Noodle shops struggle to staff the boiling station, where one person lifts and tips bowls over hot water all day. They need a collaborative robot arm: a jointed arm that works at the counter beside the cook, without a cage. It takes a bowl of noodles from its rest, tips it over a cooker well and sets it back level, wherever bowl and well happen to stand. It should change its bowl holder for another tool by itself.

Steam, splashes and cooking oil reach it daily, so it is wiped down and nothing may dangle outside. Staff must be able to free a joint when drive power is off.

**Given neighbours.** The bowl is Ø168 and 66 mm high; its foot ring has a Ø68 bore, 10 mm deep. The counter has four M10 screws on a Ø156 circle. Tools use the ISO 9409-1-50-4-M6 face. A control box supplies 48 V, a data bus, two stop channels and a battery-fed release line through one M23 hybrid plug.

The maker is a foundry and machine shop. It has no heat-treatment furnace, and it assembles by hand with ordinary straight drivers.

| Target | Value |
|---|---|
| Volume | 800 a year |
| Build cost | at most €7,000 |
| Payload at the tool face, bowl holder included | 4 kg |
| Reach, base axis to tool face | 900 mm |
| Joint speed | 180°/s; 225°/s near the bowl |
| Swing of the whole arm | at least 300° |
| Tipping of the bowl | at least 140° |
| Repeatability | ±0.1 mm |
| Mass with bowl holder | at most 30 kg |
| Foot with connector, without the plug | within Ø250 mm |
| Mean power | 220 W |
| Protection | IP54 |

# The design

**What a bowl at arm's length costs**

The shoulder decides the drives. With links of 429 and 411.5 mm and a 106 mm wrist step, the tool face stands 946.5 mm out while it points down. The payload alone asks 4 × 9.81 × 0.9465 = 37 N m there. With the arm's own weight, and the payload taken on top of about 1 kg of tool and bowl, I estimate 127 N m. Moving from pose to pose, the estimate is 66 N m root mean square.

**Six axes from two joints**

| Choice | Alternative | Why it loses |
|---|---|---|
| Six turning axes | Four, with upright axes | Keeps the bowl level; cannot tip it |
| Three large and three small joints | Six large ones | Reducer, motor and brake weigh 2.25 kg against 0.87. The shoulder gains 1.38 × 9.81 × (0.84 + 0.84 + 0.95) = 36 N m and needs 163, over its 157 peak |
| Strain wave reducer | Planetary gear with 3′ of backlash | 946.5 × 0.00087 = 0.8 mm at the tool |
| Collisions sensed by motor current | A torque sensor in each joint | Six more sensors against the cost aim |
| Fixed hook for the bowl | Driven gripper | Moving parts and another drive in the steam |

The elbow sets the forearm 129.7 mm aside. Between the Ø117 and Ø85 tube ends 28.7 mm remains, so the forearm can fold beside the upper arm, to ±155°.

**One hollow drive, twice**

Motor, brake and encoders sit round a hollow shaft. A crossed roller bearing, Ø110 or Ø80, carries the next link. Both reducers give 101:1, so the motors turn at 3,030 and 3,790 rpm at the speeds asked.

| | J1 to J3 | J4 to J6 |
|---|---|---|
| Motor × 101 × 70% | 2 N m gives 141 | 0.42 N m gives 29.7 |
| Joint rating, mean / peak | 108 / 157 N m | 29 / 54 N m |
| Need | 127 N m with 4 kg at the tool face, pointing down | 4 kg at the bowl's middle, 0.33 m off J4: 13 N m, plus the wrist's own weight |
| Brake × 101 | 2.5 N m holds 252 | 0.5 N m holds 50 |

The reducer's screws run through the motor housing's flange into a ledge in the shell. In the large shell a 10 mm web ties that ledge to the branch. At J1 to J3 an encoder on the output reads 19 bits: 2π × 946.5 / 2¹⁹ = 0.011 mm at the tool.

**Closing a seam from outside**

Screws along the axis cannot be reached once a tube is closed, and an outside bolt flange would collect dirt. So each joint's output and each tube end is a spigot that enters a ring on its neighbour. Twelve M5 cone-point screws go in radially. Their seats lie 0.3 mm behind them, so each cone wedges the spigot onto its shoulder. A rubber band covers the screws, and its lip seals the gap. All ten seams work this way, in two sizes.

**Wires through the middle**

A cable tube, bore Ø18 or Ø10, passes through each joint. Rubber clamps grip the cores at both ends, so they twist only between them: 128 mm in a large joint, 92 mm in a small one. Power cores are 2.5 mm² up to the elbow. Beyond it, two of 0.5 mm² per pole feed only the wrist and tool, behind a 12 A fuse.

**A hook that the arm swings round the bowl**

The bowl's floor lies on a tongue, its foot ring hangs behind a step, and its rim ducks under a rib. When tipped, the rim slides behind a 6.4 mm lip. The arm does all the moving.

The hook hangs on a 300 N magnet with a release coil, so the arm can leave it on a rest. Unequal pins, Ø6 and Ø5, let it seat one way only. If the stainless tool plate draws the magnet's full force, which is to be tested, the joint tilts open at 300 × 0.0322 = 9.7 N m, against 4 × 9.81 × (0.166 + 0.032) = 7.8 N m with the full payload at the bowl's middle and the last axis pointing down. That leaves little for quick moves in that pose.

**Pieces and how they are made**

| Pieces | Material | Process and what it asks |
|---|---|---|
| Base, shells, elbow | A356 | Gravity die casting, 1.5 mm of stock on machined faces; heat treatment is bought outside |
| Arm tubes | A356 | Sand casting on a core; the whole skin is turned, so a die's finer skin would be wasted |
| Rings, motor housings, rear plates, heat sinks, end housing, tool flange, coupler | 6061-T6 | Turned, then drilled or milled |
| Output flanges | 7075-T6 | Turned; the set screws' cones bear in them |
| Rotor shafts | 42CrMo4 | Turned, hardened under the seals, ground |
| Tool plate | stainless 430 | Turned; magnetic |
| Caps | PC-ABS | Injection moulded; 2,400 of each size a year pay for the moulds |
| Bowl carrier | PA6-GF30 | Injection moulded, one slide between the prongs |
| Bands | NBR | Moulded; bears cooking oil |
| Cable clamps | EPDM | Moulded, slit for the cores |
| Base plate | 5052-H32 | Laser cut |
| Cable tubes | 6061-T6 | Drawn tube, turned at both ends |
| Light ring | polycarbonate | Turned from opal tube |
| Cap gaskets | foam | Die cut |
| Drive and tool boards | FR4 | Etched, reflowed |

Motors, reducers, bearings, brakes, encoders, seals, connectors, magnet and bowl are bought.

**Bench first, then outward from the foot**

Each joint is built and run in on the bench with its harness. The seams between J1 and J2 and between elbow and forearm are closed there too, where a straight driver has room all round. Then the arm grows outward from the base: spigot in, screws crosswise, cables plugged, band stretched on. Then the caps go on, and last the coupler and the hook. For service, a cap gives access to the drive board, and a seam opens once the cables through it are unplugged, its band is lifted and its screws are backed out.

With drive power off, the battery line feeds the brake coils only. A magnet held to a cap opens that joint's brake. An unsupported arm then drops, which is a miss: each drive board must short its motor's windings through contacts that close when the stop is pressed or the supply is off, so that the joint only sinks. Still to be worked out are the current that they take if they close at full speed, and their room, as a wrist's cap leaves 4.9 mm over its board. How fast it sinks, and how much harder it is to push, is to be tested.

**Check against the brief**

| Target | Verdict |
|---|---|
| 4 kg | Met for short holds: 127 N m stretched level is under the 157 peak but over the 108 mean. Holds and quick moves with the last axis pointing down are to be tested on the magnet |
| 900 mm | Met: 946.5 mm |
| 180 and 225°/s | To be tested; the ratio gives them at 3,030 and 3,790 rpm, but the speed cap may keep the arm slower beside the cook |
| 300° swing | Met by travel: 360° with half a turn of cable twist each way. How many such twists the cores last, here and at J6 with every bowl, isn't shown and must be tested before release |
| 140° tipping | Met by travel, ±360° at J6; hold on the bowl to be tested |
| ±0.1 mm | To be tested |
| 30 kg | Met on an estimate of 23.3 kg; adding up the pieces may give some 2 kg more |
| Foot within Ø250 | Met: foot Ø180, connector 110 mm from the axis |
| 220 W, IP54 | To be tested |
| 800 a year | Dies, moulds and patterns are chosen for it; not shown until the hours of machining and hand assembly per arm are set against the shop's |
| €7,000 | Not costed; two joint sizes, near-shape castings and current sensing serve it, but bought units, pieces and labour must be added up before release |
| Free a joint without drive power | Provided for by the release line; the push that a joint needs is to be tested. Missed: an unsupported arm drops, so it must be supported before any joint but J1 is released |
| Change its tool by itself | Missed until the coupler has its catch, which the rest must open, and then to be tested; the release coil and the pins' taper noses are there for it |

Trade-offs I accept:

- Stretched poses are for short times and gentle starts. The large reducer's nominal torque is 67 N m, and running it at 108 all day shortens its life.
- Every joint but the elbow can turn ±360°, J2 only as far as the counter lets it, but a full turn twists the cores hard and is for setting up only.
- The hook has about 0.5 mm of room round the bowl, so rests must be taught closely.

Two risks to the cook I don't accept:

- A push on the bowl's far rim, along the last axis and away from the arm, breaks the hook off its magnet at 9.7 / (0.25 + 0.032) = 34 N or less. Hot noodles would fall with it, which is a miss: the coupler needs a spring-closed catch that only the rest opens. Its grip on the tool plate, the push that it must stand and the way that the rest opens it are still to be worked out; it adds cost and a moving part in the steam, and the hook no longer gives way to a push.
- Pushes across that axis mostly meet the pins, and then only the motor current reveals them. At 180°/s the stretched arm's tool face moves at π × 0.9465 = 3 m/s, so the drives' controllers cap the speed beside the cook. The value comes from measuring blows against ISO/TS 15066 before the first arm goes into a kitchen; each bowl then takes longer.

The model that follows still lacks the catch and the shorting contacts. No arm goes into a kitchen until both are in, the speed cap is set and all three are tested.

design.py (build123d, millimetres) builds the pieces and their assembly, and ends with product, the parts list, where each made piece names the folder of its shop programs. Its other words: bodies: what moves as one, the first standing still; joins: how the copies of a body hold; joints: a tree, each at 0 in the pose drawn; couples: gears, screws, belts and cables; cables: drawn only; order: each copy with the way it comes from, and how far; show: about six seconds of the product at work; stands: false if it is held, hung or bolted down; mounted: what a wall, door or bench holds; yearly: how many are made in a year; spec: the ratings, loads, sizes and flows of such a product; drives: what moves each axis; tools: tool points with their payload; unit: two parts of one bought reducer or screw. Part 1 of 3:

FILE: design.py
"""A joint's pieces share one frame: z along its axis toward the output, x along the shell's branch, the origin where the two cross."""

from dataclasses import dataclass
from functools import cache
from math import cos, dist, prod, radians, sin, sqrt, tan

from build123d import *


# ---------------------------------------------------------------- axes
SHOULDER_HEIGHT = 145.2
UPPER_ARM = 429
ELBOW_OFFSET = 129.7
FOREARM = 411.5
FLANGE_Z = 113.2
POSE = {1: 117, 2: 12, 3: 111.8, 4: 48, 5: -11, 6: -25}  # degrees from the arm pointing straight up, where its cables lie untwisted
LIMIT = {1: 360, 2: 360, 3: 155, 4: 360, 5: 360, 6: 360}

# ---------------------------------------------------------------- fits and fasteners
FIT = 0.015  # off the radius of a pilot or spigot
SLIP = 0.025  # the same where it is milled
PRESS = 0.006  # onto the radius of a bearing's journal
TIGHT = 0.01  # the same where a steel hub is pressed on, H6/p5
TUBE_PRESS = 0.02  # the same where aluminium is pressed into aluminium
LAND_RELIEF = 0.05  # off the radius of a seal's land, within the h11 of DIN 3760, so that the bearing passes it untouched
BOND = 0.02  # bond line
EDGE = 0.3  # broken edge
LEAD = 0.5  # lead-in
STOCK = 1.5  # on the machined faces of castings
CORE_ROUND = 2  # the elbow's inside corners
BOLTS = 12  # screws in a joint's circles
PITCH = {2: 0.4, 2.5: 0.45, 3: 0.5, 4: 0.7, 5: 0.8, 6: 1, 10: 1.5}
CLEARANCE = {2.5: 2.9, 3: 3.4, 4: 4.5, 5: 5.5, 6: 6.6, 10: 11}
HEAD = {2.5: 4.5, 3: 5.5, 4: 7, 5: 8.5, 6: 10, 10: 16}  # ISO 4762
KEY = {2.5: 2, 3: 2.5, 4: 3, 5: 4, 6: 5, 10: 8}
COUNTERBORE = {2.5: 5, 3: 6, 4: 7.5, 5: 9.5, 6: 11}
SEAM_SLOPE = 28  # of the seam between shell and cap
SEAM_GAP = 0.4
GASKET_T, GASKET_ROOM, SKIRT = 2, 1.35, 0.9  # the foam gasket lies behind a skirt on the cap's rim
SEAL_WASHER = 0.5  # under the caps' screws
BOARD_T = 1.6
THIN_D, SENSOR_D = 1.4, 1  # brake, encoder and coupler leads; thermistor leads
HEAVY_D, CORE_D = 2.8, 1.6  # the power cores up to the elbow; those beyond it, and the twisted cables of bus and stop
BOARD_POSTS = (40, 200, 320)  # uneven, so that the encoder's reader fits one way only
PLATE_SCREWS, SINK_SCREWS = (125, 235, 340), (76, 104, 270)  # likewise
BRAKE_SCREWS, SET_SCREWS = (0, 120, 240), (180, 270)


class LARGE:
    """Base, shoulder and elbow joints."""

    name = "Large"
    # shell and cap
    mouth, branch, seam, cap_end = 64, 68, -35, -82
    crown_r, crown_z, mouth_r = 60.7, 3, 58.8  # the barrel is an arc through crown and mouth
    ring_r, band, ring = 58.5, 6, 8
    wall, cap_wall, cap_round = 4.2, 2.5, 12
    recess_r, recess = 44, 3
    cap_screws, cap_screw_r, cap_seat, pocket_d = (45, 135, 225, 315), 50.5, -72, 8
    # ring and output flange
    collar_r, spigot_r, shoulder, pilot_r, ring_bolt_r = 55, 45, 76, 44, 50
    bolt, small_bolt = 4, 3
    ring_screw, radial_screw, reducer_screw, output_screw = 16, 10, 35, 30
    ring_seat, output_seat, pad = 70, 71, 13
    web_end, pad_through = 59, False  # how far the ledge's web runs along the branch; whether the pad is tapped through
    # strain wave hat unit, size 25
    ratio, reducer_r, reducer_bolt_r, spline_r, output_bolt_r, flex_r = 101, 55, 51, 42.5, 38.5, 31.5
    ledge, brim, bearing, bearing_top, spline_top, cam = (10, 20), 25, 28, 48, 62, (49, 58)
    o_rings = (68, 94)
    # motor 76 x 26 on its shaft
    housing_r, stator_r, gap_r, rotor_r, stack, winding = 46, 38, 27, 19, (-11.5, 14.5), 5
    shaft_bore_r, journal_r, ball_r, front_ball, rear_ball = 12, 15, 21, 21, -24.5
    inner_seal, outer_seal = (20, 7), (19, 7)  # outer radius, width
    clip_r, clip_t = 13.8, 1.5  # DIN 471, shaft 29
    plate, plate_r, plate_flat, plate_bolt_r, plate_screw = (-25, -19), 54, 45, 42, 12
    tube_r, tube_bore_r, tube_end_r, tube_seat, tail_r = 11, 9, 10, 10, 13.5  # its tail runs in a bearing 6704
    # brake, encoders, heat sink and board
    brake_r, brake_t, brake_bolt_r, brake_watts = 36, 16, 31, 8
    code_r, code_t, post_r, post, hexagon = 24, 4, 40.5, 23, 5.5
    leg, spacer, gap_pad, gap_pad_at = 40, 2.5, (38, 18, 3), (-5.5, 26)
    board_r, board_hole_r, board_flat, board_screws, board_screw = 47, 10, 26, ((22, 35.5), (-28, 31), (-32, -23), (22, -33)), 8
    power_d, plug, lead_d, lead_hole_d, lead_slot, lead_at = HEAVY_D, 9, 4, 7, 5, 18
    core_r, cores = 5, ("minus", "stop", "bus", "plus 1", "plus 2", "minus 1", "minus 2", "plus")  # in turn round a clamp
    plugs = {"power shaft": (-22, -4.5, 0), "wrist shaft": (-7, -12.2, 90), "bus shaft": (5.7, -13.5, 90), "power branch": (31, -2.5, 0), "bus branch": (26, -15.5, 0),
             "motor": (31, 16.5, 0), "thermistor": (26, 28.3, 0), "encoder": (0, 45, 90), "brake": (0, -45, 270)}  # mouth: x, y and the way it faces
    rated, peak, speed = 108, 157, 180  # the reducer's highest mean torque and its repeated peak; the motor gives 141 all day


class SMALL:
    """The three wrist joints."""

    name = "Small"
    # shell and cap
    mouth, branch, seam, cap_end = 50, 48, -23.5, -56
    crown_r, crown_z, mouth_r = 45, 7, 43.4
    ring_r, band, ring = 42.5, 5.5, 2.5
    wall, cap_wall, cap_round = 3.4, 2.2, 7
    recess_r, recess = 32, 1.5
    cap_screws, cap_screw_r, cap_seat, pocket_d = (60, 180, 300), 35, -51, 6.5
    # ring and output flange
    collar_r, spigot_r, shoulder, pilot_r, ring_bolt_r = 40, 32, 56.5, 31, 36
    bolt, small_bolt = 3, 2.5
    ring_screw, radial_screw, reducer_screw, output_screw = 10, 8, 30, 20
    ring_seat, output_seat, pad = 54, 53, 10
    web_end, pad_through = None, True
    # strain wave hat unit, size 17
    ratio, reducer_r, reducer_bolt_r, spline_r, output_bolt_r, flex_r = 101, 40, 37, 30, 27, 21.5
    ledge, brim, bearing, bearing_top, spline_top, cam = (6, 14), 17.5, 20, 38, 49, (38.5, 45.5)
    o_rings = (46, 67)
    # motor 50 x 14 on its shaft
    housing_r, stator_r, gap_r, rotor_r, stack, winding = 33, 25, 17.5, 13, (-4.5, 9.5), 4
    shaft_bore_r, journal_r, ball_r, front_ball, rear_ball = 7, 10, 16, 14.5, -16.5
    inner_seal, outer_seal = (15, 5), (13, 4)
    clip_r, clip_t = 9, 1.2  # DIN 471, shaft 19
    plate, plate_r, plate_flat, plate_bolt_r, plate_screw = (-17, -11), 38, 31.5, 29, 12
    tube_r, tube_bore_r, tube_end_r, tube_seat, tail_r = 6.5, 5, 6, 6, 9  # its tail runs in a bearing 6701
    # brake, encoders, heat sink and board
    brake_r, brake_t, brake_bolt_r, brake_watts = 26, 12, 21.5, 5
    code_r, code_t, post_r, post, hexagon = 17, 3, 31, 18, 5
    leg, spacer, gap_pad, gap_pad_at = 24, 0.8, (35, 13, 1), (-5, 19.5)
    board_r, board_hole_r, board_flat, board_screws, board_screw = 36, 6, 25, ((17, 22.5), (-27, 16), (-27, -16), (14.5, -21.5)), 6
    power_d, plug, lead_d, lead_hole_d, lead_slot, lead_at = CORE_D, 1, 2.6, 5.5, 4, 17
    core_r, cores = 2.6, ("stop", "plus 2", "minus 2", "plus 1", "minus 1", "bus")
    plugs = {"pair 1 shaft": (-11, -5.2, 0), "pair 2 shaft": (-11, 5.2, 0), "bus shaft": (-3.7, -9.3, 90), "wrist branch": (25, -6.2, 0), "bus branch": (25, -18.8, 0),
             "motor": (25, 10.1, 0), "thermistor": (25, 6.1, 0), "encoder": (0, 33, 90), "brake": (0, -33, 270)}  # the thermistor shares the motor's plug
    rated, peak, speed = 29, 54, 225  # what the motor gives all day at 70% efficiency; the reducer's repeated peak


SIZE = {1: LARGE, 2: LARGE, 3: LARGE, 4: SMALL, 5: SMALL, 6: SMALL}
BALL_WIDTH, WAVE_GAP = 7, 0.8  # rotor bearings and their spring's room
PILOT_BORE, RING_DOWEL = 4, 10  # depth of the bore that centres a ring, length of the pin that clocks it
UNDERLAP, LIP_GAP = 1.5, 0.5  # a ring's collar reaches under the lip of its neighbour
LIP, LIP_PRESS, STRETCH = 3, 0.4, 0.01  # a band's sealing lip, and how far the band is stretched on its collar
RADIAL, CONE_TIP, CONE_SEAT = 5, 1.25, 5.4  # a seam's set screws, ISO 4027, and the mouths of their seats in the spigot
DRAW = 0.3  # the seats lie so far behind the screws: each cone runs in until it bears, and wedges the spigot onto its shoulder

# ---------------------------------------------------------------- base, tubes, elbow
FOOT_R, FOOT_BOLT_R, FOOT_T, BASE_PLATE_T, BASE_WALL = 90, 78, 12, 2, 5.5
BELL = [(89.6, 9), (86.8, 18), (80, 29), (71, 43), (62.8, 58)]  # radius, height
POCKET_R, POCKET_AT, POCKET_FLARE = 15, 74.5, 12
SPOT_FACE, WASHER_T = 1, 2  # ISO 7089 M10
FOOT_DOWEL_AT, PLATE_SCREW_AT = -10, 13  # degrees from a foot bolt
SOCKET_Y, SOCKET_Z, SOCKET_BOSS_R = 88, 24, 19  # the base connector
UPPER_WAIST_R, FORE_WAIST_R, TUBE_WALL = 46.5, 36, 4
ELBOW_END, ELBOW_WALL = 69, 4.5

# ---------------------------------------------------------------- end module and tool, along the last axis
END_R, END_BORE_R, LIGHT_Z, LIGHT_R = 41.5, 33, (95, 100), 39.8
END_BOLT_R, END_SEAT, PORT_Z, PORT_FACE = 36.4, 106, 80, 39.5
DOWEL_D, DOWEL_PROUD, DOWEL_PLAY = 4, 5, 0.04  # these clock the tool flange and the puck ring
SLOT_FLOAT, SLOT_DEPTH, SLOT_DRILL = 0.6, 6, 3.6  # each stands in a radial slot, so that the spigot alone centres the piece
PORTS, BUTTON_AT = (-67.5, -22.5), 112.5  # the button is on the far side
LAMPS = [22.5 + 45 * k for k in range(8)]
PIPE_D, PIPE_LENGTH = 3, 8  # light pipes lead from the lamps to the ring and seal their holes
ISO_BOLT_R, ISO_RECESS_D, ISO_RECESS, ISO_REGISTER_D, ISO_PIN_D = 25, 31.5, 6, 63, 6  # ISO 9409-1-50-4-M6
TOOL_BOARD_R, TOOL_BOARD_Z, TOOL_BOLT_R, TOOL_SCREWS = 31, 99, 17, (120, 191, 320)
TOOL_PLUGS = {"wrist tool": (-5, 3.8, 0), "bus tool": (-1.9, -4.5, 90), "coupler": (0, 17, 90)}
COUPLER_R, COUPLER_Z = 33, (122, 134.5, 143.5)  # ends of adapter, body and face
MAGNET_R, MAGNET_T = 17.5, 29
COUPLER_PINS = {"Coupler pin": (0, 6), "Coupler diamond pin": (180, 5)}  # angle and diameter: unequal, so that a tool fits one way only
PIN_PROUD, PIN_NOSE, PIN_PLAY = 6.5, 3, 0.02
CONTACTS, CONTACT_D = (90, 270), 6  # a seated tool plate bridges these two
BLOCK_AT, BLOCK_D, BLOCK_LENGTH, WIRE_WAY = 24, 8, 8, 6  # under the first, four spring pins meet four pads in the flange as the coupler is screwed on
BLOCK_LUG, BLOCK_HEAD = 4, 2.5  # a block's head has a lug to one side: it goes into its pocket one way only, and stops on the floor
CORD, GLAND, GLAND_WIDTH, FLANGE_SEAL_D = 1.5, 1.15, 2, 59  # the O-rings round the magnet and between coupler and flange
SHIM = 0.2  # picked so that the poles stand flush with the coupler's face
MAGNET_SEAT = COUPLER_Z[2] - MAGNET_T - SHIM
PUCK_Z, PUCK_BORE_R = (150.5, 166, 203), 19  # ends of tool plate, bright ring and carrier
PUCK_BOLT_R, PUCK_DOWEL_AT, CARRIER_SKEW = 26, 22.5, -5
SLOT_RELIEF_D = 6.5  # room for the cutter's shank over the puck ring's slot
SLEEVE_D, SLEEVE_BORE, SLEEVE_LENGTH, SLEEVE_SUNK = 6, 4.3, 35, 2.5  # steel sleeves take the carrier screws' preload, and stand in the puck ring
CARRIER_WASHER_D, CARRIER_WASHER_T = 8, 0.5  # ISO 7092 M4
BOWL_R, BOWL_DEPTH, BOWL_AT = 84, 66, (166, -32)


# ---------------------------------------------------------------- helpers
@dataclass
class Holes:
    """Equal holes. Each place lies on a mouth, with z out of the metal."""

    places: list
    d: float
    depth: float
    through: bool = False
    pitch: float = 0  # tapped
    reamed: bool = False
    head_d: float = 0
    head_depth: float = 0
    sink_d: float = 0  # countersunk at 90 degrees

    @property
    def drill_d(self):
        return round(self.d - 0.2, 1) if self.reamed else round(self.d - self.pitch, 2)

    @property
    def drill_depth(self):
        return self.depth + (0 if self.through else 2.5 * self.pitch + self.reamed)

    @property
    def seats(self):
        return [at * Pos(0, 0, -self.head_depth) for at in self.places]


FLIP = Rot(180, 0, 0)
UP, DOWN = (Align.CENTER, Align.CENTER, Align.MIN), (Align.CENTER, Align.CENTER, Align.MAX)
CIRCLE = [k * 360 / BOLTS for k in range(BOLTS)]
BETWEEN = [a + 180 / BOLTS for a in CIRCLE]
CORNERS = (45, 135, 225, 315)


def axial(r, angles, z, turn=Location()):
    return [Rot(0, 0, a) * Pos(r, 0, z) * turn for a in angles]


def radial(r, angles, z):
    return axial(r, angles, z, Rot(0, 90, 0))


def tapped(places, m, depth, through=False):
    return Holes(places, m, depth, through, PITCH[m])


def cleared(places, m, depth, sunk=0):
    return Holes(places, CLEARANCE[m], depth, True, head_d=COUNTERBORE[m] if sunk else 0, head_depth=sunk)


def drill(holes):
    """Cuts a table of holes out of the part that is being built."""
    for h in holes.values():
        steps = [(h.d, h.depth + 0.5 * h.through)]
        if h.drill_depth > h.depth:
            steps.append((h.drill_d, h.drill_depth))
        if h.head_d:
            steps.append((h.head_d, h.head_depth))
        for d, depth in steps:
            with Locations(*[at * Pos(0, 0, 0.2) for at in h.places]):
                Cylinder(d / 2, depth + 0.2, align=DOWN, mode=Mode.SUBTRACT)
        if h.sink_d:
            with Locations(*h.seats):
                Cone(1, h.sink_d / 2, h.sink_d / 2 - 1, align=DOWN, mode=Mode.SUBTRACT)


def chamfered(corners):
    """Points of an outline whose corners are (r, z) or (r, z, chamfer)."""
    points = []
    for before, here, after in zip(corners[-1:] + corners, corners, corners[1:] + corners[:1]):
        for other in (before, after) if len(here) == 3 else ():
            share = here[2] / dist(here[:2], other[:2])
            points.append(tuple(here[k] + (other[k] - here[k]) * share for k in (0, 1)))
        if len(here) == 2:
            points.append(here)
    return points


def half_section(corners, rounds=()):
    """The sketch of a round piece; rounds: (corner, radius) for its fillets."""
    with BuildSketch(Plane.XZ) as section:
        with BuildLine():
            Polyline(*chamfered(corners), close=True)
        make_face()
        for corner, radius in rounds:
            fillet(section.vertices().sort_by_distance((*corners[corner], 0))[0], radius)
    return section.sketch


def turned(corners, holes=None, rounds=()):
    with BuildPart() as piece:
        revolve(half_section(corners, rounds), Axis.Z)
        drill(holes or {})
    return piece.part


def annulus(r0, r1, z0, z1):
    return [(r0, z0), (r1, z0), (r1, z1), (r0, z1)]


def ring_face(s):
    """Where a joint's ring seats on the next casting."""
    return s.mouth + s.band + s.ring


def on_branch(s):
    """The frame of the ring on a shell's branch, which is that of the joint or tube end that it takes."""
    return Pos(s.branch + ring_face(s), 0, 0) * Rot(0, -90, 0)


def ring_seat_holes(s, frame, label="ring", through=False):
    """Threads and dowel hole in the face that takes a ring."""
    places = [frame * at for at in axial(s.ring_bolt_r, BETWEEN, ring_face(s), FLIP)]
    grip = s.ring_screw - (ring_face(s) - s.ring_seat)
    return {f"{label} screws": tapped(places[1:], s.bolt, s.pad if through else grip + 1.5 * PITCH[s.bolt], through),
            f"{label} dowel": Holes(places[:1], s.bolt, 1.5 * s.bolt, reamed=True)}


def ring_seat_cut(s):
    """What is machined away for a ring: the face, and the bore of its pilot."""
    z, reach = ring_face(s), s.ring_r + 5
    return turned([(0, z - 5), (reach, z - 5), (reach, z), (s.pilot_r, z, LEAD), (s.pilot_r, z + PILOT_BORE), (0, z + PILOT_BORE)])


# ---------------------------------------------------------------- shells and caps
def barrel_r(s, z):
    rise = s.crown_r - s.mouth_r
    arc = ((s.mouth - s.crown_z) ** 2 + rise ** 2) / (2 * rise)
    return s.crown_r - arc + sqrt(arc ** 2 - (z - s.crown_z) ** 2)


def barrel(s, z0, z1, inset=0):
    with BuildPart() as body:
        with BuildSketch(Plane.XZ):
            with BuildLine():
                side = ThreePointArc(*[(barrel_r(s, z) - inset, z) for z in (z0, (z0 + z1) / 2, z1)])
                Polyline(side @ 1, (0, z1), (0, z0), side @ 0)
            make_face()
        revolve(axis=Axis.Z)
    return body.part.rotate(Axis.Z, 180)


def neck(s, inset=0):
    """The branch, which flares from its round end into the barrel without a crease."""
    r, end, reach, wrap, sink, count = s.ring_r - inset, s.branch + 2 * STOCK, s.mouth - 1 - inset, 86, 0.15, 32
    rails = []
    for turn in (radians(k * 360 / count) for k in range(count)):
        z, round_by = reach * cos(turn), radians(wrap) * sin(turn)
        start = Vector(end, r * sin(turn), r * cos(turn))
        corner = Vector((barrel_r(s, z) - inset - start.Y * sin(round_by)) / cos(round_by), start.Y, start.Z)
        foot_r = barrel_r(s, z) - inset - sink
        rails.append((start, corner, Vector(foot_r * cos(round_by), foot_r * sin(round_by), z)))
    loops = [[a * (1 - t) ** 2 + b * 2 * t * (1 - t) + c * t ** 2 for a, b, c in rails] for t in (0, 0.2, 0.4, 0.6, 0.8, 1)]
    loops.append([Vector(-5, 0.7 * c.Y, 0.9 * c.Z) for _, _, c in rails])
    wires = [Wire([Edge.make_spline(loop, periodic=True, parameters=list(range(count + 1)))]) for loop in loops]
    return Solid(Shell([Face(wires[0]), *Shell.make_loft(wires[:-1]).faces(), *Shell.make_loft(wires[-2:], True).faces(), Face(wires[-1])]))


def seam_plane(s, offset=0):
    """The shell's rim; its normal points into the shell."""
    return Plane(Pos(0, 0, s.seam) * Rot(0, SEAM_SLOPE, 0)).offset(offset)


@cache
def shell_outside(s):
    """The shell as cast, before it is cored."""
    with BuildPart() as body:
        add(barrel(s, s.cap_end, s.mouth + STOCK))
        add(neck(s))
        split(bisect_by=seam_plane(s, -STOCK))
        split(bisect_by=Plane.YZ.offset(s.branch + STOCK), keep=Keep.BOTTOM)
    return body.part


@cache
def shell_room(s):
    """The cored room, with the ledge for the drive and the pad for the ring's screws."""
    back, top = s.ledge[0], s.ledge[1] + STOCK
    seat_r, bore_r, outside = s.housing_r - STOCK, s.reducer_r + LIP_GAP - STOCK, s.crown_r - s.wall + 1
    with BuildPart() as branch:
        add(neck(s, s.wall))
        split(bisect_by=Plane.YZ.offset(s.branch - s.pad), keep=Keep.BOTTOM)
        with BuildSketch(Plane.YZ):
            Circle(s.pilot_r - STOCK)
        extrude(amount=s.branch + 3 * STOCK)
    with BuildPart() as room:
        add(barrel(s, s.cap_end, s.mouth + 3 * STOCK, s.wall))
        lip = [(bore_r, s.cam[0]), (outside, s.cam[0] - 8), (outside, s.shoulder), (bore_r, s.shoulder)]
        revolve(half_section(lip), Axis.Z, mode=Mode.SUBTRACT)
        add(branch.part)
        ledge = [(seat_r, back), (outside - 5, back), (outside, back - 5), (outside, top + 2), (bore_r, top + 2), (bore_r - 2, top), (seat_r, top)]
        revolve(half_section(ledge), Axis.Z, mode=Mode.SUBTRACT)
        if s.web_end:
            with BuildSketch(Plane.XY.offset(back)):  # a web ties the ledge to the branch's walls and its pad
                Rectangle(s.web_end, 2 * s.crown_r, align=(Align.MIN, Align.CENTER))
                Circle(bore_r, mode=Mode.SUBTRACT)
            extrude(amount=s.ledge[1] - back, mode=Mode.SUBTRACT)
        with BuildSketch(Plane.YZ):
            Circle(back - LEAD)  # the harness's way behind the ledge
        extrude(amount=s.branch)
    return room.part


def shell_holes(s):
    return {"reducer screws": tapped(axial(s.reducer_bolt_r, BETWEEN, s.ledge[1]), s.bolt, s.ledge[1] - s.ledge[0] + 1, True),
            **ring_seat_holes(s, on_branch(s), through=s.pad_through)}


def make_shell(s):
    bore_r, top, back = s.reducer_r + LIP_GAP, s.mouth + 5, s.ledge[0] - 1
    with BuildPart() as shell:
        add(shell_outside(s))
        add(shell_room(s), mode=Mode.SUBTRACT)
        split(bisect_by=seam_plane(s))
        revolve(half_section([(0, back), (s.housing_r, back), (s.housing_r, s.ledge[1], LEAD), (bore_r, s.ledge[1]), (bore_r, s.mouth, EDGE),
                              (s.crown_r + 5, s.mouth), (s.crown_r + 5, top), (0, top)]), Axis.Z, mode=Mode.SUBTRACT)
        add(on_branch(s) * ring_seat_cut(s), mode=Mode.SUBTRACT)
        drill(shell_holes(s))
    return shell.part


def cap_form(s, inset=0):
    """The cap's outside, or with its wall as inset the room in it, before the seam cuts it."""
    end, top, edge = s.cap_end + inset, s.crown_z, s.recess_r + 0.4 * inset
    with BuildPart() as form:
        with BuildSketch(Plane.XZ) as section:
            with BuildLine():
                side = ThreePointArc(*[(barrel_r(s, z) - inset, z) for z in (end, (end + top) / 2, top)])
                Polyline(side @ 1, (0, top), (0, end + s.recess), (edge - s.recess, end + s.recess), (edge, end), side @ 0)
            make_face()
            for corner, radius in ((side @ 0, s.cap_round - inset), ((edge, end, 0), 3 - inset), ((edge - s.recess, end + s.recess, 0), 1.5 + inset)):
                fillet(section.vertices().sort_by_distance(corner)[0], radius)
        revolve(axis=Axis.Z)
    return form.part


CAP_FLOOR, CAP_DRAFT = 2, 2


@cache
def cap_outside(s):
    with BuildPart() as body:
        add(cap_form(s))
        for at in axial(s.cap_screw_r, s.cap_screws, s.cap_seat, FLIP):
            with BuildSketch(at):
                SlotCenterPoint((5, 0), (0, 0), s.pocket_d)  # the screw's notch runs out through the rim
            extrude(amount=12, taper=-CAP_DRAFT, mode=Mode.SUBTRACT)
    return body.part


@cache
def cap_room(s):
    boss_r = s.pocket_d / 2 + 1.7
    with BuildPart() as room:
        add(cap_form(s, SKIRT))
        split(bisect_by=seam_plane(s, -GASKET_ROOM))
        add(cap_form(s, s.cap_wall))
        for at in axial(s.cap_screw_r, s.cap_screws, s.cap_seat + CAP_FLOOR, FLIP):
            with BuildSketch(at):
                SlotCenterPoint((5, 0), (0, 0), 2 * boss_r)
            extrude(amount=14, taper=-CAP_DRAFT, mode=Mode.SUBTRACT)
            with Locations(at):
                Cylinder(CLEARANCE[s.small_bolt] / 2 + 0.1, CAP_FLOOR, align=UP)
    return room.part


def make_cap(s):
    with BuildPart() as cap:
        add(cap_outside(s))
        add(cap_room(s), mode=Mode.SUBTRACT)
        split(bisect_by=seam_plane(s, -SEAM_GAP), keep=Keep.BOTTOM)
    return cap.part


def gasket_outline(s, inset):
    """Centre and half axes, halfway up the cap's skirt, of the ellipse that lies so far inside the skin."""
    slope = radians(SEAM_SLOPE)
    near, far = (barrel_r(s, s.seam - way * s.mouth_r * tan(slope)) / cos(slope) for way in (1, -1))
    return (near - far + (SEAM_GAP + GASKET_ROOM) * tan(slope)) / 2, (near + far) / 2 - inset / cos(slope), barrel_r(s, s.seam) - inset


GASKET_INSETS = (1.1, 4.2)


def make_gasket(s):
    with BuildPart() as gasket:
        with BuildSketch():
            for inset, mode in zip(GASKET_INSETS, (Mode.ADD, Mode.SUBTRACT)):
                x, long, short = gasket_outline(s, inset)
                with Locations((x, 0)):
                    Ellipse(long, short, mode=mode)
        extrude(amount=GASKET_T)
    return gasket.part


# ---------------------------------------------------------------- rings and bands
def ring_section(s):
    start, step, face, pilot_r = s.mouth - UNDERLAP, s.mouth + s.band, ring_face(s), s.pilot_r - FIT
    return [(s.spigot_r, start, LEAD), (s.collar_r, start, EDGE), (s.collar_r, step), (s.ring_r, step, EDGE), (s.ring_r, face, EDGE), (pilot_r, face),
            (pilot_r, face + 3, LEAD), (s.pilot_r - 2.5, face + 3, EDGE), (s.pilot_r - 2.5, s.shoulder, EDGE), (s.spigot_r, s.shoulder)]


def radial_z(s):
    """The radial screws lie under the band. They are tightened crosswise in three rounds, to 2.2 N m in an output flange and 1.2 N m in a tube."""
    return s.mouth + s.band / 2


def ring_holes(s):
    start = s.mouth - UNDERLAP
    places, through = axial(s.ring_bolt_r, BETWEEN, start, FLIP), ring_face(s) - start
    return {"ring screws": cleared(places[1:], s.bolt, through, s.ring_seat - start),
            "dowel": Holes(axial(s.ring_bolt_r, BETWEEN[:1], ring_face(s)), s.bolt + 0.2, RING_DOWEL + 0.5 - 1.5 * s.bolt),
            "radial screws": tapped(radial(s.collar_r, CIRCLE, radial_z(s)), RADIAL, s.collar_r - s.spigot_r, True)}


def cone_seats(s, frames=(Location(),)):
    """Where a ring's radial screws bear in a spigot."""
    return Holes([frame * at for frame in frames for at in radial(s.spigot_r, CIRCLE, radial_z(s) - DRAW)], 2, 3, sink_d=CONE_SEAT)


def make_ring(s):
    return turned(ring_section(s), ring_holes(s))


def band_section(s):
    """As moulded. Stretched over the collar it is flush with the ring, and its greased lip presses on the middle of the neighbour's end face."""
    tip, heel, lip_r = s.mouth - LIP_PRESS, s.mouth + s.band, (s.collar_r + LIP_GAP + s.ring_r) / 2
    fitted = [(s.collar_r, tip + LIP), (lip_r - 0.35, tip + LIP), (lip_r - 0.25, tip), (lip_r + 0.25, tip), (s.ring_r, s.mouth + 1.5), (s.ring_r, heel), (s.collar_r, heel)]
    return [(round(sqrt(r ** 2 - 2 * STRETCH * s.collar_r ** 2), 2), z) for r, z in fitted]


def make_band(s):
    return turned(band_section(s))


# ---------------------------------------------------------------- tubes: along z, each end lying as a joint's output does
UPPER_SPAN = UPPER_ARM - 2 * (LARGE.branch + ring_face(LARGE))
FORE_SPAN = FOREARM - ELBOW_END - SMALL.branch - 2 * ring_face(SMALL)
SPIGOT_WALL, GROOVE, WAIST_LENGTH = 8, UNDERLAP + 0.5, 140


def tube_ends(span):
    return Pos(0, 0, span / 2), FLIP * Pos(0, 0, span / 2)


def tube_points(s, span, waist_r, z, inset=0):
    """Two cones that meet in a round waist, from -z to z."""
    slope = (s.ring_r - waist_r) / (span / 2 + s.mouth - WAIST_LENGTH / 4)
    return [(waist_r - inset + slope * max(abs(at) - WAIST_LENGTH / 4, 0), at) for at in (-z, -WAIST_LENGTH / 2, 0, WAIST_LENGTH / 2, z)]


def waisted(side, end):
    """side: the points of cones and waist; end: the corners from there to the axis, the same at both ends."""
    half = [*side[3:], *end]
    with BuildPart() as body:
        with BuildSketch(Plane.XZ):
            with BuildLine():
                ThreePointArc(*side[1:4])
                Polyline(*half, *[(r, -z) for r, z in reversed(half)])
            make_face()
        revolve(axis=Axis.Z)
    return body.part


def tube_outside(s, span, waist_r, stock=0):
    """With its ends as cast; stock: what the casting has on its skin, to be turned off."""
    lip, end, stub_r = span / 2 + s.mouth + STOCK, span / 2 + s.shoulder + STOCK, s.spigot_r + STOCK
    return waisted(tube_points(s, span, waist_r, lip, -stock), [(stub_r, lip + 2), (stub_r, end), (0, end)])


def tube_room(s, span, waist_r, past=5):
    root, end, bore_r = span / 2 + s.mouth - GROOVE - 3, span / 2 + s.shoulder + past, s.spigot_r - SPIGOT_WALL
    side = tube_points(s, span, waist_r, root - 12, TUBE_WALL)
    return waisted(side, [(side[-1][0] - 3, root - 5), (bore_r, root), (bore_r, end), (0, end)])


def tube_holes(s, span):
    return {"radial screws": cone_seats(s, tube_ends(span))}


def make_tube(s, span, waist_r):
    floor, far, spigot_r, lip_r = s.mouth - GROOVE, s.shoulder + 5, s.spigot_r - SLIP, s.collar_r + LIP_GAP
    end_cut = turned([(0, s.shoulder), (spigot_r, s.shoulder, LEAD), (spigot_r, floor), (lip_r, floor), (lip_r, s.mouth),
                      (s.ring_r + 5, s.mouth), (s.ring_r + 5, far), (0, far)])
    with BuildPart() as tube:
        add(tube_outside(s, span, waist_r))
        add(tube_room(s, span, waist_r), mode=Mode.SUBTRACT)
        with Locations(*tube_ends(span)):
            add(end_cut, mode=Mode.SUBTRACT)
        drill(tube_holes(s, span))
    return tube.part


def make_upper_arm_tube():
    return make_tube(LARGE, UPPER_SPAN, UPPER_WAIST_R)


def make_forearm_tube():
    return make_tube(SMALL, FORE_SPAN, FORE_WAIST_R)


# ---------------------------------------------------------------- elbow, in the frame of the third joint's output
ELBOW_RING = Pos(ELBOW_END + ring_face(SMALL), 0, ELBOW_OFFSET) * Rot(0, -90, 0)
ELBOW_ENDS = {"joint ring": (LARGE, Location()), "tube ring": (SMALL, ELBOW_RING)}
ELBOW_FULL = (0.66, 0.7)  # how long the back of the bend keeps the way that it has at each end


def elbow_bend(inset=0):
    """The bend from face to face as cast: its throat and its back each run from a half circle to a half circle."""
    z0, x1, wide, slim = ring_face(LARGE) - STOCK, ELBOW_END + STOCK, LARGE.ring_r - inset, SMALL.ring_r - inset
    sides = [[Vector(x0, 0, z0), Vector(x0, 0, z0 + lead * (z1 - z0)), Vector(x1 - trail * (x1 - x0), 0, z1), Vector(x1, 0, z1)]
             for x0, z1, (lead, trail) in ((wide, ELBOW_OFFSET - slim, (0.55, 0.55)), (-wide, ELBOW_OFFSET + slim, ELBOW_FULL))]
    middles = [(throat + back) / 2 for throat, back in zip(*sides)]
    widths = [Vector(0, r, 0) for r in (wide, wide, slim, slim)]
    skin = [Face.make_bezier_surface([[m + w, p * 2 - m + w, p * 2 - m - w, m - w] for p, m, w in zip(side, middles, widths)],
                                     [[1, 1 / 3, 1 / 3, 1]] * 4) for side in sides]
    ends = [Face(Wire.make_circle(r, Plane(middles[k], x_dir=(0, 1, 0), z_dir=way))) for r, k, way in ((wide, 0, (0, 0, -1)), (slim, 3, (1, 0, 0)))]
    return Solid(Shell(skin + ends))


@cache
def elbow_room():
    with BuildPart() as room:
        add(elbow_bend(ELBOW_WALL))
        for s, frame in ELBOW_ENDS.values():
            split(bisect_by=Plane(frame).offset(ring_face(s) + s.pad))
        fillet(room.faces().filter_by(GeomType.PLANE).edges(), CORE_ROUND)
        for s, frame in ELBOW_ENDS.values():
            with Locations(frame * Pos(0, 0, ring_face(s) - 2 * STOCK)):
                Cylinder(s.pilot_r - STOCK, s.pad + 2 * STOCK + 1, align=UP)
    return room.part


def elbow_holes():
    return {name: holes for label, end in ELBOW_ENDS.items() for name, holes in ring_seat_holes(*end, label).items()}


def make_elbow():
    with BuildPart() as elbow:
        add(elbow_bend())
        add(elbow_room(), mode=Mode.SUBTRACT)
        for s, frame in ELBOW_ENDS.values():
            add(frame * ring_seat_cut(s), mode=Mode.SUBTRACT)
        drill(elbow_holes())
    return elbow.part


# ---------------------------------------------------------------- base, standing on z = 0
BASE_RING = Pos(0, 0, SHOULDER_HEIGHT) * FLIP
BASE_TOP = SHOULDER_HEIGHT - ring_face(LARGE)
SOCKET = Pos(0, SOCKET_Y, SOCKET_Z) * Rot(-90, 0, 0)


def bolt_pocket(grow, z0, z1):
    """The scallop round a foot bolt on +x, open outward and widening upward."""
    with BuildPart() as pocket:
        for z in (z0, z1):
            r, flare = POCKET_R + grow + (z - FOOT_T) * tan(radians(1.5)), radians(POCKET_FLARE)
            x, y = POCKET_AT - r * sin(flare), r * cos(flare)
            with BuildSketch(Plane.XY.offset(z)):
                with BuildLine():
                    ThreePointArc((x, y), (POCKET_AT - r, 0), (x, -y))
                    Polyline((x, -y), (x + 30, -y - 30 * tan(flare)), (x + 30, y + 30 * tan(flare)), (x, y))
                make_face()
        loft(ruled=True)
    return pocket.part


def socket_hood(r, reach, z0):
    """The dormer that carries the base connector."""
    with BuildPart() as hood:
        with BuildSketch(Plane.XZ.offset(-LARGE.ring_r + 5)):
            with BuildLine():
                ThreePointArc((r, SOCKET_Z + 1), (0, SOCKET_Z + r), (-r, SOCKET_Z + 1))
                Polyline((-r, SOCKET_Z + 1), (-r - 1.3, z0), (r + 1.3, z0), (r, SOCKET_Z + 1))
            make_face()
        extrude(amount=-FOOT_R)
        split(bisect_by=Plane(Pos(0, reach, SOCKET_Z) * Rot(92, 0, 0)))
    return hood.part


@cache
def base_outside():
    foot, top = BASE_PLATE_T - STOCK, BASE_TOP + STOCK
    with BuildPart() as body:
        with BuildSketch(Plane.XZ):
            with BuildLine():
                side = Spline(*BELL, (LARGE.ring_r - 0.6, top), tangents=((-0.06, 1), (-0.42, 1)))
                Polyline(side @ 1, (0, top), (0, foot), (FOOT_R, foot), side @ 0)
            make_face()
        revolve(axis=Axis.Z)
        add(socket_hood(SOCKET_BOSS_R, SOCKET_Y + 3, foot))
        with PolarLocations(0, 4, 45):
            add(bolt_pocket(0, FOOT_T, top + 1), mode=Mode.SUBTRACT)
    return body.part


@cache
def base_room():
    foot, roof, bore_r = BASE_PLATE_T - STOCK, BASE_TOP - LARGE.pad, LARGE.pilot_r - STOCK
    with BuildPart() as room:
        wall = [(r - BASE_WALL - 0.8, z) for r, z in BELL[1:-1]]
        revolve(half_section([(0, foot), (FOOT_R - BASE_WALL, foot), *wall, (LARGE.ring_r - 0.5, roof), (bore_r, roof), (bore_r - 0.5, BASE_TOP + STOCK), (0, BASE_TOP + STOCK)],
                             [(len(wall) + 2, 4)]), Axis.Z)
        add(socket_hood(SOCKET_BOSS_R - BASE_WALL, SOCKET_Y - 7, foot))
        with BuildPart(mode=Mode.PRIVATE) as pad:
            with BuildSketch(Plane.XY.offset(foot - 1)):
                SlotCenterPoint((FOOT_R, 0), (POCKET_AT + 1, 0), 2 * (POCKET_R + BASE_WALL + 1))
            extrude(amount=BASE_TOP, taper=-1.6)
        with PolarLocations(0, 4, 45):
            add(pad.part, mode=Mode.SUBTRACT)
    return room.part


def base_holes():
    under = lambda angles, turn: axial(FOOT_BOLT_R, [a + turn for a in angles], BASE_PLATE_T, FLIP)
    return {"foot bolts": Holes(axial(FOOT_BOLT_R, CORNERS, FOOT_T), CLEARANCE[10], FOOT_T - BASE_PLATE_T, True, head_d=21, head_depth=SPOT_FACE),
            "foot dowels": Holes(under(CORNERS[::2], FOOT_DOWEL_AT), 6, 6),
            "dowel knock-outs": Holes(under(CORNERS[::2], FOOT_DOWEL_AT), 3, FOOT_T - BASE_PLATE_T, True, head_d=5.8, head_depth=6, sink_d=5.8),
            "plate screws": tapped(under(CORNERS, PLATE_SCREW_AT), 3, 7),
            "connector": Holes([SOCKET * Pos(0, 0, 4)], 20, 12, True, 1.5, head_d=28, head_depth=4),
            **ring_seat_holes(LARGE, BASE_RING)}


def make_base():
    with BuildPart() as base:
        add(base_outside())
        add(base_room(), mode=Mode.SUBTRACT)
        split(bisect_by=Plane.XY.offset(BASE_PLATE_T))
        add(BASE_RING * ring_seat_cut(LARGE), mode=Mode.SUBTRACT)
        drill(base_holes())
    return base.part


SINK_D = 6.8  # ISO 10642 M3


def base_plate_holes():
    """(x, y, diameter) under the base's bolts, dowels and screws."""
    return {name: [(at.position.X, at.position.Y, d) for at in base_holes()[name].places]
            for name, d in (("foot bolts", CLEARANCE[10]), ("foot dowels", 7), ("plate screws", CLEARANCE[3]))}


def make_base_plate():
    with BuildPart() as plate:
        with BuildSketch():
            Circle(FOOT_R)
            for x, y, d in sum(base_plate_holes().values(), []):
                with Locations((x, y)):
                    Circle(d / 2, mode=Mode.SUBTRACT)
        extrude(amount=BASE_PLATE_T)
        with Locations(*[hole[:2] for hole in base_plate_holes()["plate screws"]]):
            Cone(SINK_D / 2, 0, SINK_D / 2, align=UP, mode=Mode.SUBTRACT)
    return plate.part


# ---------------------------------------------------------------- end module, in the frame of the last joint's output
def end_housing_section():
    z, seat_r = ring_face(SMALL), LIGHT_R - 0.1
    return [(SMALL.pilot_r, z, LEAD), (END_R, z, EDGE), (END_R, LIGHT_Z[0]), (seat_r, LIGHT_Z[0]), (seat_r, LIGHT_Z[1], EDGE),
            (END_BORE_R, LIGHT_Z[1], EDGE), (END_BORE_R, z + SMALL.pad), (SMALL.pilot_r, z + SMALL.pad)]


def end_housing_holes():
    wall = END_R - END_BORE_R
    return {**ring_seat_holes(SMALL, Location()),
            "flange screws": tapped(axial(END_BOLT_R, CORNERS, LIGHT_Z[1]), 3, 7),
            "flange dowel": Holes(axial(END_BOLT_R, [0], LIGHT_Z[1]), DOWEL_D, DOWEL_PROUD, reamed=True),
            "socket": Holes(radial(END_R, PORTS, PORT_Z), 10, wall + 0.5, True, 0.75, head_d=14, head_depth=END_R - PORT_FACE),
            "button": Holes(radial(END_R, [BUTTON_AT], PORT_Z), 12, wall + 0.5, True, 0.75, head_d=15, head_depth=END_R - PORT_FACE),
            "light windows": Holes(radial(LIGHT_R, LAMPS, LIGHT_Z[0] + 1.6), PIPE_D, LIGHT_R - END_BORE_R, True)}


def make_end_housing():
    return turned(end_housing_section(), end_housing_holes())


def light_ring_section():
    top = LIGHT_Z[1] - 0.1
    return [(LIGHT_R, LIGHT_Z[0], EDGE), (END_R, LIGHT_Z[0]), (END_R, top), (LIGHT_R, top, EDGE)]


def make_light_ring():
    return turned(light_ring_section())


def tool_flange_section():
    """The face is ISO 9409-1-50-4-M6; its back carries the tool board."""
    z, pilot_r, register_r, recess_r = LIGHT_Z[1], END_BORE_R - FIT, ISO_REGISTER_D / 2, ISO_RECESS_D / 2
    return [(0, TOOL_BOARD_Z), (pilot_r, TOOL_BOARD_Z, EDGE), (pilot_r, z), (END_R, z), (END_R, z + 5), (END_R - 1, z + 8), (END_R - 3.5, z + 10.5),
            (register_r, z + 10.5), (register_r, FLANGE_Z, EDGE), (recess_r, FLANGE_Z, LEAD), (recess_r, FLANGE_Z - ISO_RECESS), (0, FLANGE_Z - ISO_RECESS)]


def block_hole(z, depth, turn=Location()):
    return Holes(axial(BLOCK_AT, CONTACTS[:1], z, turn), BLOCK_D, depth, True, reamed=True)


def block_head(width=BLOCK_D):
    with BuildPart() as head:
        with BuildSketch():
            SlotCenterPoint((0, BLOCK_LUG / 2), (0, 0), width)
        extrude(amount=-BLOCK_HEAD)
    return head.part


def dowel_slot():
    with BuildPart() as slot:
        with BuildSketch():
            SlotCenterToCenter(SLOT_FLOAT, DOWEL_D + DOWEL_PLAY)
        extrude(amount=-SLOT_DEPTH)
    return slot.part


def tool_flange_holes():
    shoulder = LIGHT_Z[1] + 10.5
    return {"tool screws": tapped(axial(ISO_BOLT_R, CORNERS, FLANGE_Z), 6, 9.5),
            "tool pin": Holes(axial(ISO_BOLT_R, [0], FLANGE_Z), ISO_PIN_D, 6, reamed=True),
            "flange screws": cleared(axial(END_BOLT_R, CORNERS, shoulder), 3, shoulder - LIGHT_Z[1], shoulder - END_SEAT),
            "pad block": block_hole(FLANGE_Z, FLANGE_Z - TOOL_BOARD_Z),
            "flange dowel": Holes(axial(END_BOLT_R, [0], LIGHT_Z[1], FLIP), SLOT_DRILL, DOWEL_PROUD),
            "board screws": tapped(axial(TOOL_BOLT_R, TOOL_SCREWS, TOOL_BOARD_Z, FLIP), 2.5, 6)}


def make_tool_flange():
    holes = tool_flange_holes()
    with BuildPart() as flange:
        add(turned(tool_flange_section(), holes))
        add(holes["pad block"].places[0] * block_head(), mode=Mode.SUBTRACT)
        add(holes["flange dowel"].seats[0] * dowel_slot(), mode=Mode.SUBTRACT)
    return flange.part


# ---------------------------------------------------------------- coupler and bowl carrier
REGISTER_R, REGISTER = 19.5, 1.5  # between the coupler's discs, which are bonded into one sealed unit
FACE_REGISTER_R = 18.75  # the face's is smaller, to leave a wall beside the screws' counterbores
FLANGE_SEAL_R, MAGNET_SEAL_Z = (FLANGE_SEAL_D + CORD) / 2, COUPLER_Z[2] - 2.5
MAGNET_GROOVE = MAGNET_R + GLAND, MAGNET_SEAL_Z - GLAND_WIDTH / 2, MAGNET_SEAL_Z + GLAND_WIDTH / 2


def coupler_adapter_section():
    z, pilot_r = COUPLER_Z[0], ISO_RECESS_D / 2 - FIT
    return [(0, FLANGE_Z - 4), (pilot_r, FLANGE_Z - 4, LEAD), (pilot_r, FLANGE_Z), (COUPLER_R, FLANGE_Z, 0.8), (COUPLER_R, z, 0.8),
            (REGISTER_R - FIT, z), (REGISTER_R - FIT, z + REGISTER, EDGE), (MAGNET_R + 0.2, z + REGISTER, EDGE), (MAGNET_R + 0.2, MAGNET_SEAT), (0, MAGNET_SEAT)]


def coupler_adapter_holes():
    back = FLANGE_Z - 4
    return {"coupler screws": cleared(axial(ISO_BOLT_R, CORNERS, FLANGE_Z, FLIP), 6, COUPLER_Z[0] - FLANGE_Z),
            "flange pin": Holes(axial(ISO_BOLT_R, [0], FLANGE_Z, FLIP), ISO_PIN_D + 0.2, COUPLER_Z[0] - FLANGE_Z, True),
            "magnet screw": cleared(axial(0, [0], back, FLIP), 4, MAGNET_SEAT - back, 2.8),
            "spring pin block": block_hole(FLANGE_Z, COUPLER_Z[0] - FLANGE_Z, FLIP)}


def make_coupler_adapter():
    holes = coupler_adapter_holes()
    with BuildPart() as adapter:
        add(turned(coupler_adapter_section(), holes))
        add(holes["spring pin block"].places[0] * block_head(), mode=Mode.SUBTRACT)
        revolve(half_section(annulus(FLANGE_SEAL_R - GLAND_WIDTH / 2, FLANGE_SEAL_R + GLAND_WIDTH / 2, FLANGE_Z, FLANGE_Z + GLAND)), Axis.Z, mode=Mode.SUBTRACT)
    return adapter.part


def coupler_disc(z0, z1, register_r, recess=REGISTER + 0.3):
    """The back and rim of a disc that sits on the register of the one before."""
    return [(MAGNET_R + 0.2, z0 + recess), (register_r, z0 + recess), (register_r, z0, EDGE), (COUPLER_R, z0, 0.8), (COUPLER_R, z1, 0.8)]


def coupler_body_section():
    """Its deep recess leads a wire round the magnet."""
    z = COUPLER_Z[1]
    return [*coupler_disc(*COUPLER_Z[:2], REGISTER_R, REGISTER + WIRE_WAY),
            (FACE_REGISTER_R - FIT, z), (FACE_REGISTER_R - FIT, z + REGISTER, EDGE), (MAGNET_R + 0.2, z + REGISTER)]


def coupler_body_holes():
    return {"coupler screws": cleared(axial(ISO_BOLT_R, CORNERS, COUPLER_Z[1]), 6, COUPLER_Z[1] - COUPLER_Z[0])}


def make_coupler_body():
    with BuildPart() as body:
        add(turned(coupler_body_section(), coupler_body_holes()))
        with BuildSketch(Plane.XY.offset(COUPLER_Z[0])):
            SlotCenterToCenter(2 * ISO_BOLT_R, WIRE_WAY, rotation=CONTACTS[0])  # the wires' ways to the contacts
        extrude(amount=COUPLER_Z[2] - COUPLER_Z[0], mode=Mode.SUBTRACT)
    return body.part


def coupler_face_section():
    return [*coupler_disc(*COUPLER_Z[1:], FACE_REGISTER_R), (MAGNET_R + 0.2, COUPLER_Z[2], EDGE)]


def pin_holes(thick, turn=Location(), sink=0):
    return {name.lower(): Holes(axial(ISO_BOLT_R, [angle], COUPLER_Z[2], turn), d, thick, True, reamed=True, sink_d=sink and d + 2 * sink)
            for name, (angle, d) in COUPLER_PINS.items()}


FACE_T = COUPLER_Z[2] - COUPLER_Z[1]


def coupler_face_holes():
    return {"coupler screws": Holes(axial(ISO_BOLT_R, CORNERS, COUPLER_Z[2]), CLEARANCE[6], FACE_T, True, head_d=10.5, head_depth=7),
            "contacts": Holes(axial(ISO_BOLT_R, CONTACTS, COUPLER_Z[2]), CONTACT_D, FACE_T, True, reamed=True), **pin_holes(FACE_T)}


def make_coupler_face():
    with BuildPart() as face:
        add(turned(coupler_face_section(), coupler_face_holes()))
        revolve(half_section(annulus(MAGNET_R, *MAGNET_GROOVE)), Axis.Z, mode=Mode.SUBTRACT)
    return face.part

def tool_plate_section():
    z0, z1 = COUPLER_Z[2], PUCK_Z[0]
    return [(0, z0), (COUPLER_R, z0, 0.8), (COUPLER_R, z1, EDGE), (PUCK_BORE_R + 1 - FIT, z1), (PUCK_BORE_R + 1 - FIT, z1 + REGISTER, EDGE), (0, z1 + REGISTER)]


def tool_plate_holes():
    thick = PUCK_Z[0] - COUPLER_Z[2]
    return {"carrier screws": tapped(axial(PUCK_BOLT_R, CORNERS, COUPLER_Z[2], FLIP), 4, thick, True),
            "puck dowel": Holes(axial(PUCK_BOLT_R, [PUCK_DOWEL_AT], COUPLER_Z[2], FLIP), DOWEL_D, thick, True, reamed=True), **pin_holes(thick, FLIP, 1)}


def make_tool_plate():
    return turned(tool_plate_section(), tool_plate_holes())


def puck_ring_section():
    return [(r, z, EDGE) for r, z in annulus(PUCK_BORE_R + 1, COUPLER_R, *PUCK_Z[:2])]


def puck_ring_holes():
    """Two of the carrier's sleeves stand in close seats and locate it; the other two have room."""
    thick = PUCK_Z[1] - PUCK_Z[0]
    seats = lambda angles, play: Holes(axial(PUCK_BOLT_R, angles, PUCK_Z[1]), CLEARANCE[4], thick, True, head_d=SLEEVE_D + play, head_depth=SLEEVE_SUNK)
    return {"locating sleeves": seats(CORNERS[::2], 0.05), "free sleeves": seats(CORNERS[1::2], 0.5),
            "puck dowel": Holes(axial(PUCK_BOLT_R, [PUCK_DOWEL_AT], PUCK_Z[1]), SLOT_DRILL, thick, True, head_d=SLOT_RELIEF_D, head_depth=thick - SLOT_DEPTH)}


def make_puck_ring():
    holes = puck_ring_holes()
    with BuildPart() as ring:
        add(turned(puck_ring_section(), holes))
        add(holes["puck dowel"].seats[0] * dowel_slot(), mode=Mode.SUBTRACT)
    return ring.part


BOWL_WALL = [(BOWL_R, 0), (75, 22), (59, 42), (38, 55)]  # radius, depth under the rim
BOWL_T, BEAD = 3.5, 1.4
FOOT_BORE_R, FOOT_RECESS = 34, 10  # inside the bowl's foot ring
HOOK_T, PRONG, TONGUE, ARM = 4.6, 7, 12, (-5, 22)
CARRIER_WALL, CARRIER_DRAFT, CARRIER_WIDTH = 3, 0.6, PUCK_Z[2] - PUCK_Z[1]
WALL_ROUND, FLOOR_ROUND = 2, CARRIER_WALL / 2  # the carrier's inside corners: between its walls; at its pockets' floors and the roots of rib and lip
STEP_X = BOWL_AT[0] - sqrt(FOOT_BORE_R ** 2 - (CARRIER_WIDTH / 2) ** 2)  # the foot ring hangs on the two edges of the step
TONGUE_Y = BOWL_AT[1] + BOWL_DEPTH - FOOT_RECESS  # the bowl's floor lies on the tongue
# Prong tips, over the rim, down the back, under the foot ring and up the step
HOOK = [(105, -7), (91, -55), (63, -63), (49, -52), (52, -4), (90, 44), (STEP_X + HOOK_T / 2, 44), (STEP_X + HOOK_T / 2, TONGUE_Y + 3)]
# Nothing snaps: the arm swings the hook round the standing bowl, whose rim ducks under the lip of a rib and bears on the ramp at its end.
# Tipped, the bowl slides up that ramp until its rim lies in the undercut behind the lip, with the prongs close inside its wall
RIM_PLAY, RIM_GAP, RIM_LIP, UNDERCUT, RAMP, RIB_WIDTH = 4.5, 5.5, 6.4, 2, 4.5, 26
CARRIER, CARRIER_BACK = Rot(0, 0, CARRIER_SKEW), Plane.XY.offset(PUCK_Z[1])
BOSS, SLEEVE_SEAT, WELL_R = SLEEVE_LENGTH - SLEEVE_SUNK, 6, CARRIER_WASHER_D / 2 + 0.2  # a sleeve is pressed into the straight seat at its boss's back
CARRIER_SCREWS = axial(PUCK_BOLT_R, [a - CARRIER_SKEW for a in CORNERS], PUCK_Z[1] + BOSS)


def rim_rib():
    back, rim, under = HOOK[3][0] + 1, BOWL_AT[0] - BOWL_R, BOWL_AT[1] - BEAD - RIM_GAP
    root, tip, end = rim - RIM_PLAY, under + RIM_LIP, rim + RAMP + 1.2
    return [(back, under - CARRIER_WALL), (end - 4, under - CARRIER_WALL), (end, under + 1), (end, under + RAMP), (rim + RAMP, under + RAMP), (rim, under),
            (root, under), (root + UNDERCUT, tip), (root + UNDERCUT - 1.5, tip), (root - 5, under), (back, under)]


def carrier_outside():
    with BuildPart() as body:
        with BuildSketch(CARRIER_BACK):
            with BuildLine():
                FilletPolyline(*HOOK, radius=5)
                offset(amount=HOOK_T / 2)
            make_face()
            arm_end = [(52, ARM[0]), (72.5, ARM[1])]
            Polygon((0, ARM[0]), *arm_end, (0, ARM[1]), align=None)
            Circle(COUPLER_R)
            with Locations((STEP_X, TONGUE_Y)):
                RectangleRounded(TONGUE, HOOK_T, 1, align=Align.MIN)
        extrude(amount=CARRIER_WIDTH)
        draft(body.faces().filter_by(Axis.Z, reverse=True), CARRIER_BACK, CARRIER_DRAFT)
        roots = [*[(x - HOOK_T / 2, y) for x, y in arm_end], *[(sqrt(COUPLER_R ** 2 - y ** 2), y) for y in ARM], (STEP_X + HOOK_T, TONGUE_Y + HOOK_T)]
        fillet([body.edges().sort_by_distance((x, y, sum(PUCK_Z[1:]) / 2))[0] for x, y in roots], WALL_ROUND)
        with BuildSketch(CARRIER_BACK) as rib:
            Polygon(*rim_rib(), align=None)
            fillet(rib.vertices().group_by(Axis.Y)[1].sort_by(Axis.X)[1:], FLOOR_ROUND)  # the feet of lip and ramp
        extrude(amount=RIB_WIDTH, taper=CARRIER_DRAFT)
        fillet(body.edges(Select.NEW).filter_by_position(Axis.Z, PUCK_Z[1] + 1, PUCK_Z[2]), FLOOR_ROUND)
        widening = CARRIER_WIDTH * tan(radians(1))
        for r, places in ((PUCK_BORE_R - 0.5, [CARRIER_BACK]), (WELL_R, CARRIER_SCREWS)):
            with Locations(*places):
                Cone(r, r + widening, CARRIER_WIDTH, align=UP, mode=Mode.SUBTRACT)
        free_r, free = SLEEVE_D / 2 + 0.05, BOSS - SLEEVE_SEAT
        with Locations(*CARRIER_SCREWS):
            Cone(free_r, free_r + free * tan(radians(CARRIER_DRAFT)), free, align=DOWN, mode=Mode.SUBTRACT)
    return body.part


def carrier_room():
    """Hub and arm are cored from the back."""
    with BuildPart() as room:
        with BuildSketch(CARRIER_BACK) as pockets:
            Polygon((0, ARM[0] + CARRIER_WALL), (52.5, ARM[0] + CARRIER_WALL), (69, ARM[1] - CARRIER_WALL), (0, ARM[1] - CARRIER_WALL), align=None)
            Circle(COUPLER_R - 0.5, mode=Mode.SUBTRACT)
            Circle(COUPLER_R - CARRIER_WALL)
            Circle(PUCK_BORE_R + CARRIER_WALL - 0.5, mode=Mode.SUBTRACT)
            with PolarLocations(PUCK_BOLT_R, 4, CORNERS[0] - CARRIER_SKEW):
                Circle(WELL_R + 1.5, mode=Mode.SUBTRACT)
            offset(offset(amount=-WALL_ROUND), WALL_ROUND)
        for pocket in pockets.sketch.faces():
            extrude(pocket, CARRIER_WIDTH - CARRIER_WALL, (0, 0, 1), taper=CARRIER_DRAFT)
        fillet(room.edges().group_by(Axis.Z)[-1], FLOOR_ROUND)
        with Locations(*[at * Pos(0, 0, -BOSS) for at in CARRIER_SCREWS]):
            Cylinder(SLEEVE_D / 2 - 0.03, SLEEVE_SEAT, align=UP)
    return room.part


def prong_gap():
    """Between the two prongs; it widens toward +x, the way that its slide leaves."""
    with BuildPart() as gap:
        with BuildSketch(CARRIER_BACK.location * Plane.YZ.offset(HOOK[1][0] - 3).location):
            with Locations((HOOK[1][1] + 29.5, CARRIER_WIDTH / 2)):
                RectangleRounded(47, CARRIER_WIDTH - 2 * PRONG, 2)
        extrude(amount=140, taper=-1.5)
    return gap.part


def make_bowl_carrier():
    with BuildPart() as carrier:
        add(carrier_outside())
        add([carrier_room(), prong_gap()], mode=Mode.SUBTRACT)
    return carrier.part


def make_bowl():
    """Rim on z = 0, foot toward +z; the inside is ribbed, and a spiral stands on the floor."""
    foot_r, under, floor = BOWL_WALL[-1][0], BOWL_DEPTH - FOOT_RECESS, BOWL_DEPTH - FOOT_RECESS - 3
    with BuildPart() as bowl:
        with BuildSketch(Plane.XZ):
            with BuildLine():
                outside = Spline(*BOWL_WALL)
                ribs = [outside @ (k / 10) + (outside % (k / 10)).rotate(Axis.Z, 90) * BOWL_T for k in range(11)]
                for a, b in zip(ribs, ribs[1:]):
                    SagittaArc(a, b, -0.5)
                SagittaArc(ribs[0], outside @ 0, -BEAD)
                Polyline(outside @ 1, (foot_r, BOWL_DEPTH), (FOOT_BORE_R + 0.3, BOWL_DEPTH), (FOOT_BORE_R, under), (0, under), (0, floor), (foot_r - 11, floor), ribs[-1])
            make_face()
        revolve(axis=Axis.Z)
        with BuildSketch(Plane.XY.offset(floor)):
            with BuildLine():
                for k in range(4):
                    CenterArc((4.5 * (k % 2), 0), 4.5 * (k + 1), 180 * k, 180)
                offset(amount=1.2)
            make_face()
        extrude(amount=0.5, both=True)
    return bowl.part


# ---------------------------------------------------------------- the made pieces of a drive
def seal_z(s):
    """Where the lip seal between motor and grease starts."""
    return s.front_ball + BALL_WIDTH + 0.5


def brim_pilot_r(s):
    return s.housing_r - 1


def motor_housing_section(s):
    back, seat_r, pilot_r, bore_r = s.plate[1], s.housing_r - FIT, brim_pilot_r(s) - FIT, s.stator_r + BOND
    hub_r, hub, floor = s.flex_r - 2.5, seal_z(s) + s.inner_seal[1], s.front_ball
    return [(bore_r, back, LEAD), (seat_r - 0.5, back, LEAD), (seat_r - 0.5, s.ledge[0] - 1), (seat_r, s.ledge[0]), (seat_r, s.ledge[1]),
            (s.reducer_r, s.ledge[1], EDGE), (s.reducer_r, s.brim, EDGE), (pilot_r, s.brim), (pilot_r, s.brim + 1.2, EDGE), (hub_r, s.brim + 1.2),
            (hub_r, hub, LEAD), (s.inner_seal[0], hub, LEAD), (s.inner_seal[0], floor + BALL_WIDTH), (s.ball_r + FIT, floor + BALL_WIDTH),
            (s.ball_r + FIT, floor, LEAD), (s.stator_r - 1, floor), (s.stator_r - 1, s.stack[1]), (bore_r, s.stack[1])]


def lead_z(s):
    return s.stack[0] - s.winding + 2.5


def motor_housing_holes(s):
    return {"reducer screws": cleared(axial(s.reducer_bolt_r, BETWEEN, s.brim), s.bolt, s.brim - s.ledge[1]),
            "plate screws": tapped(axial(s.plate_bolt_r, PLATE_SCREWS, s.plate[1], FLIP), s.small_bolt, 7),
            "motor leads": Holes(radial(s.housing_r - 0.5, [s.lead_at], lead_z(s)), s.lead_hole_d, s.housing_r - s.stator_r, True)}


def make_motor_housing(s):
    """The leads' hole is slotted to the rim: they slide in with the stator, plugs and all, and lie folded back there while the housing passes the shell's ledge."""
    with BuildPart() as housing:
        add(turned(motor_housing_section(s), motor_housing_holes(s)))
        with Locations(*axial(s.housing_r, [s.lead_at], lead_z(s))):
            Box(3 * (s.housing_r - s.stator_r), s.lead_slot, lead_z(s) - s.plate[1] + 1, align=DOWN, mode=Mode.SUBTRACT)
    return housing.part
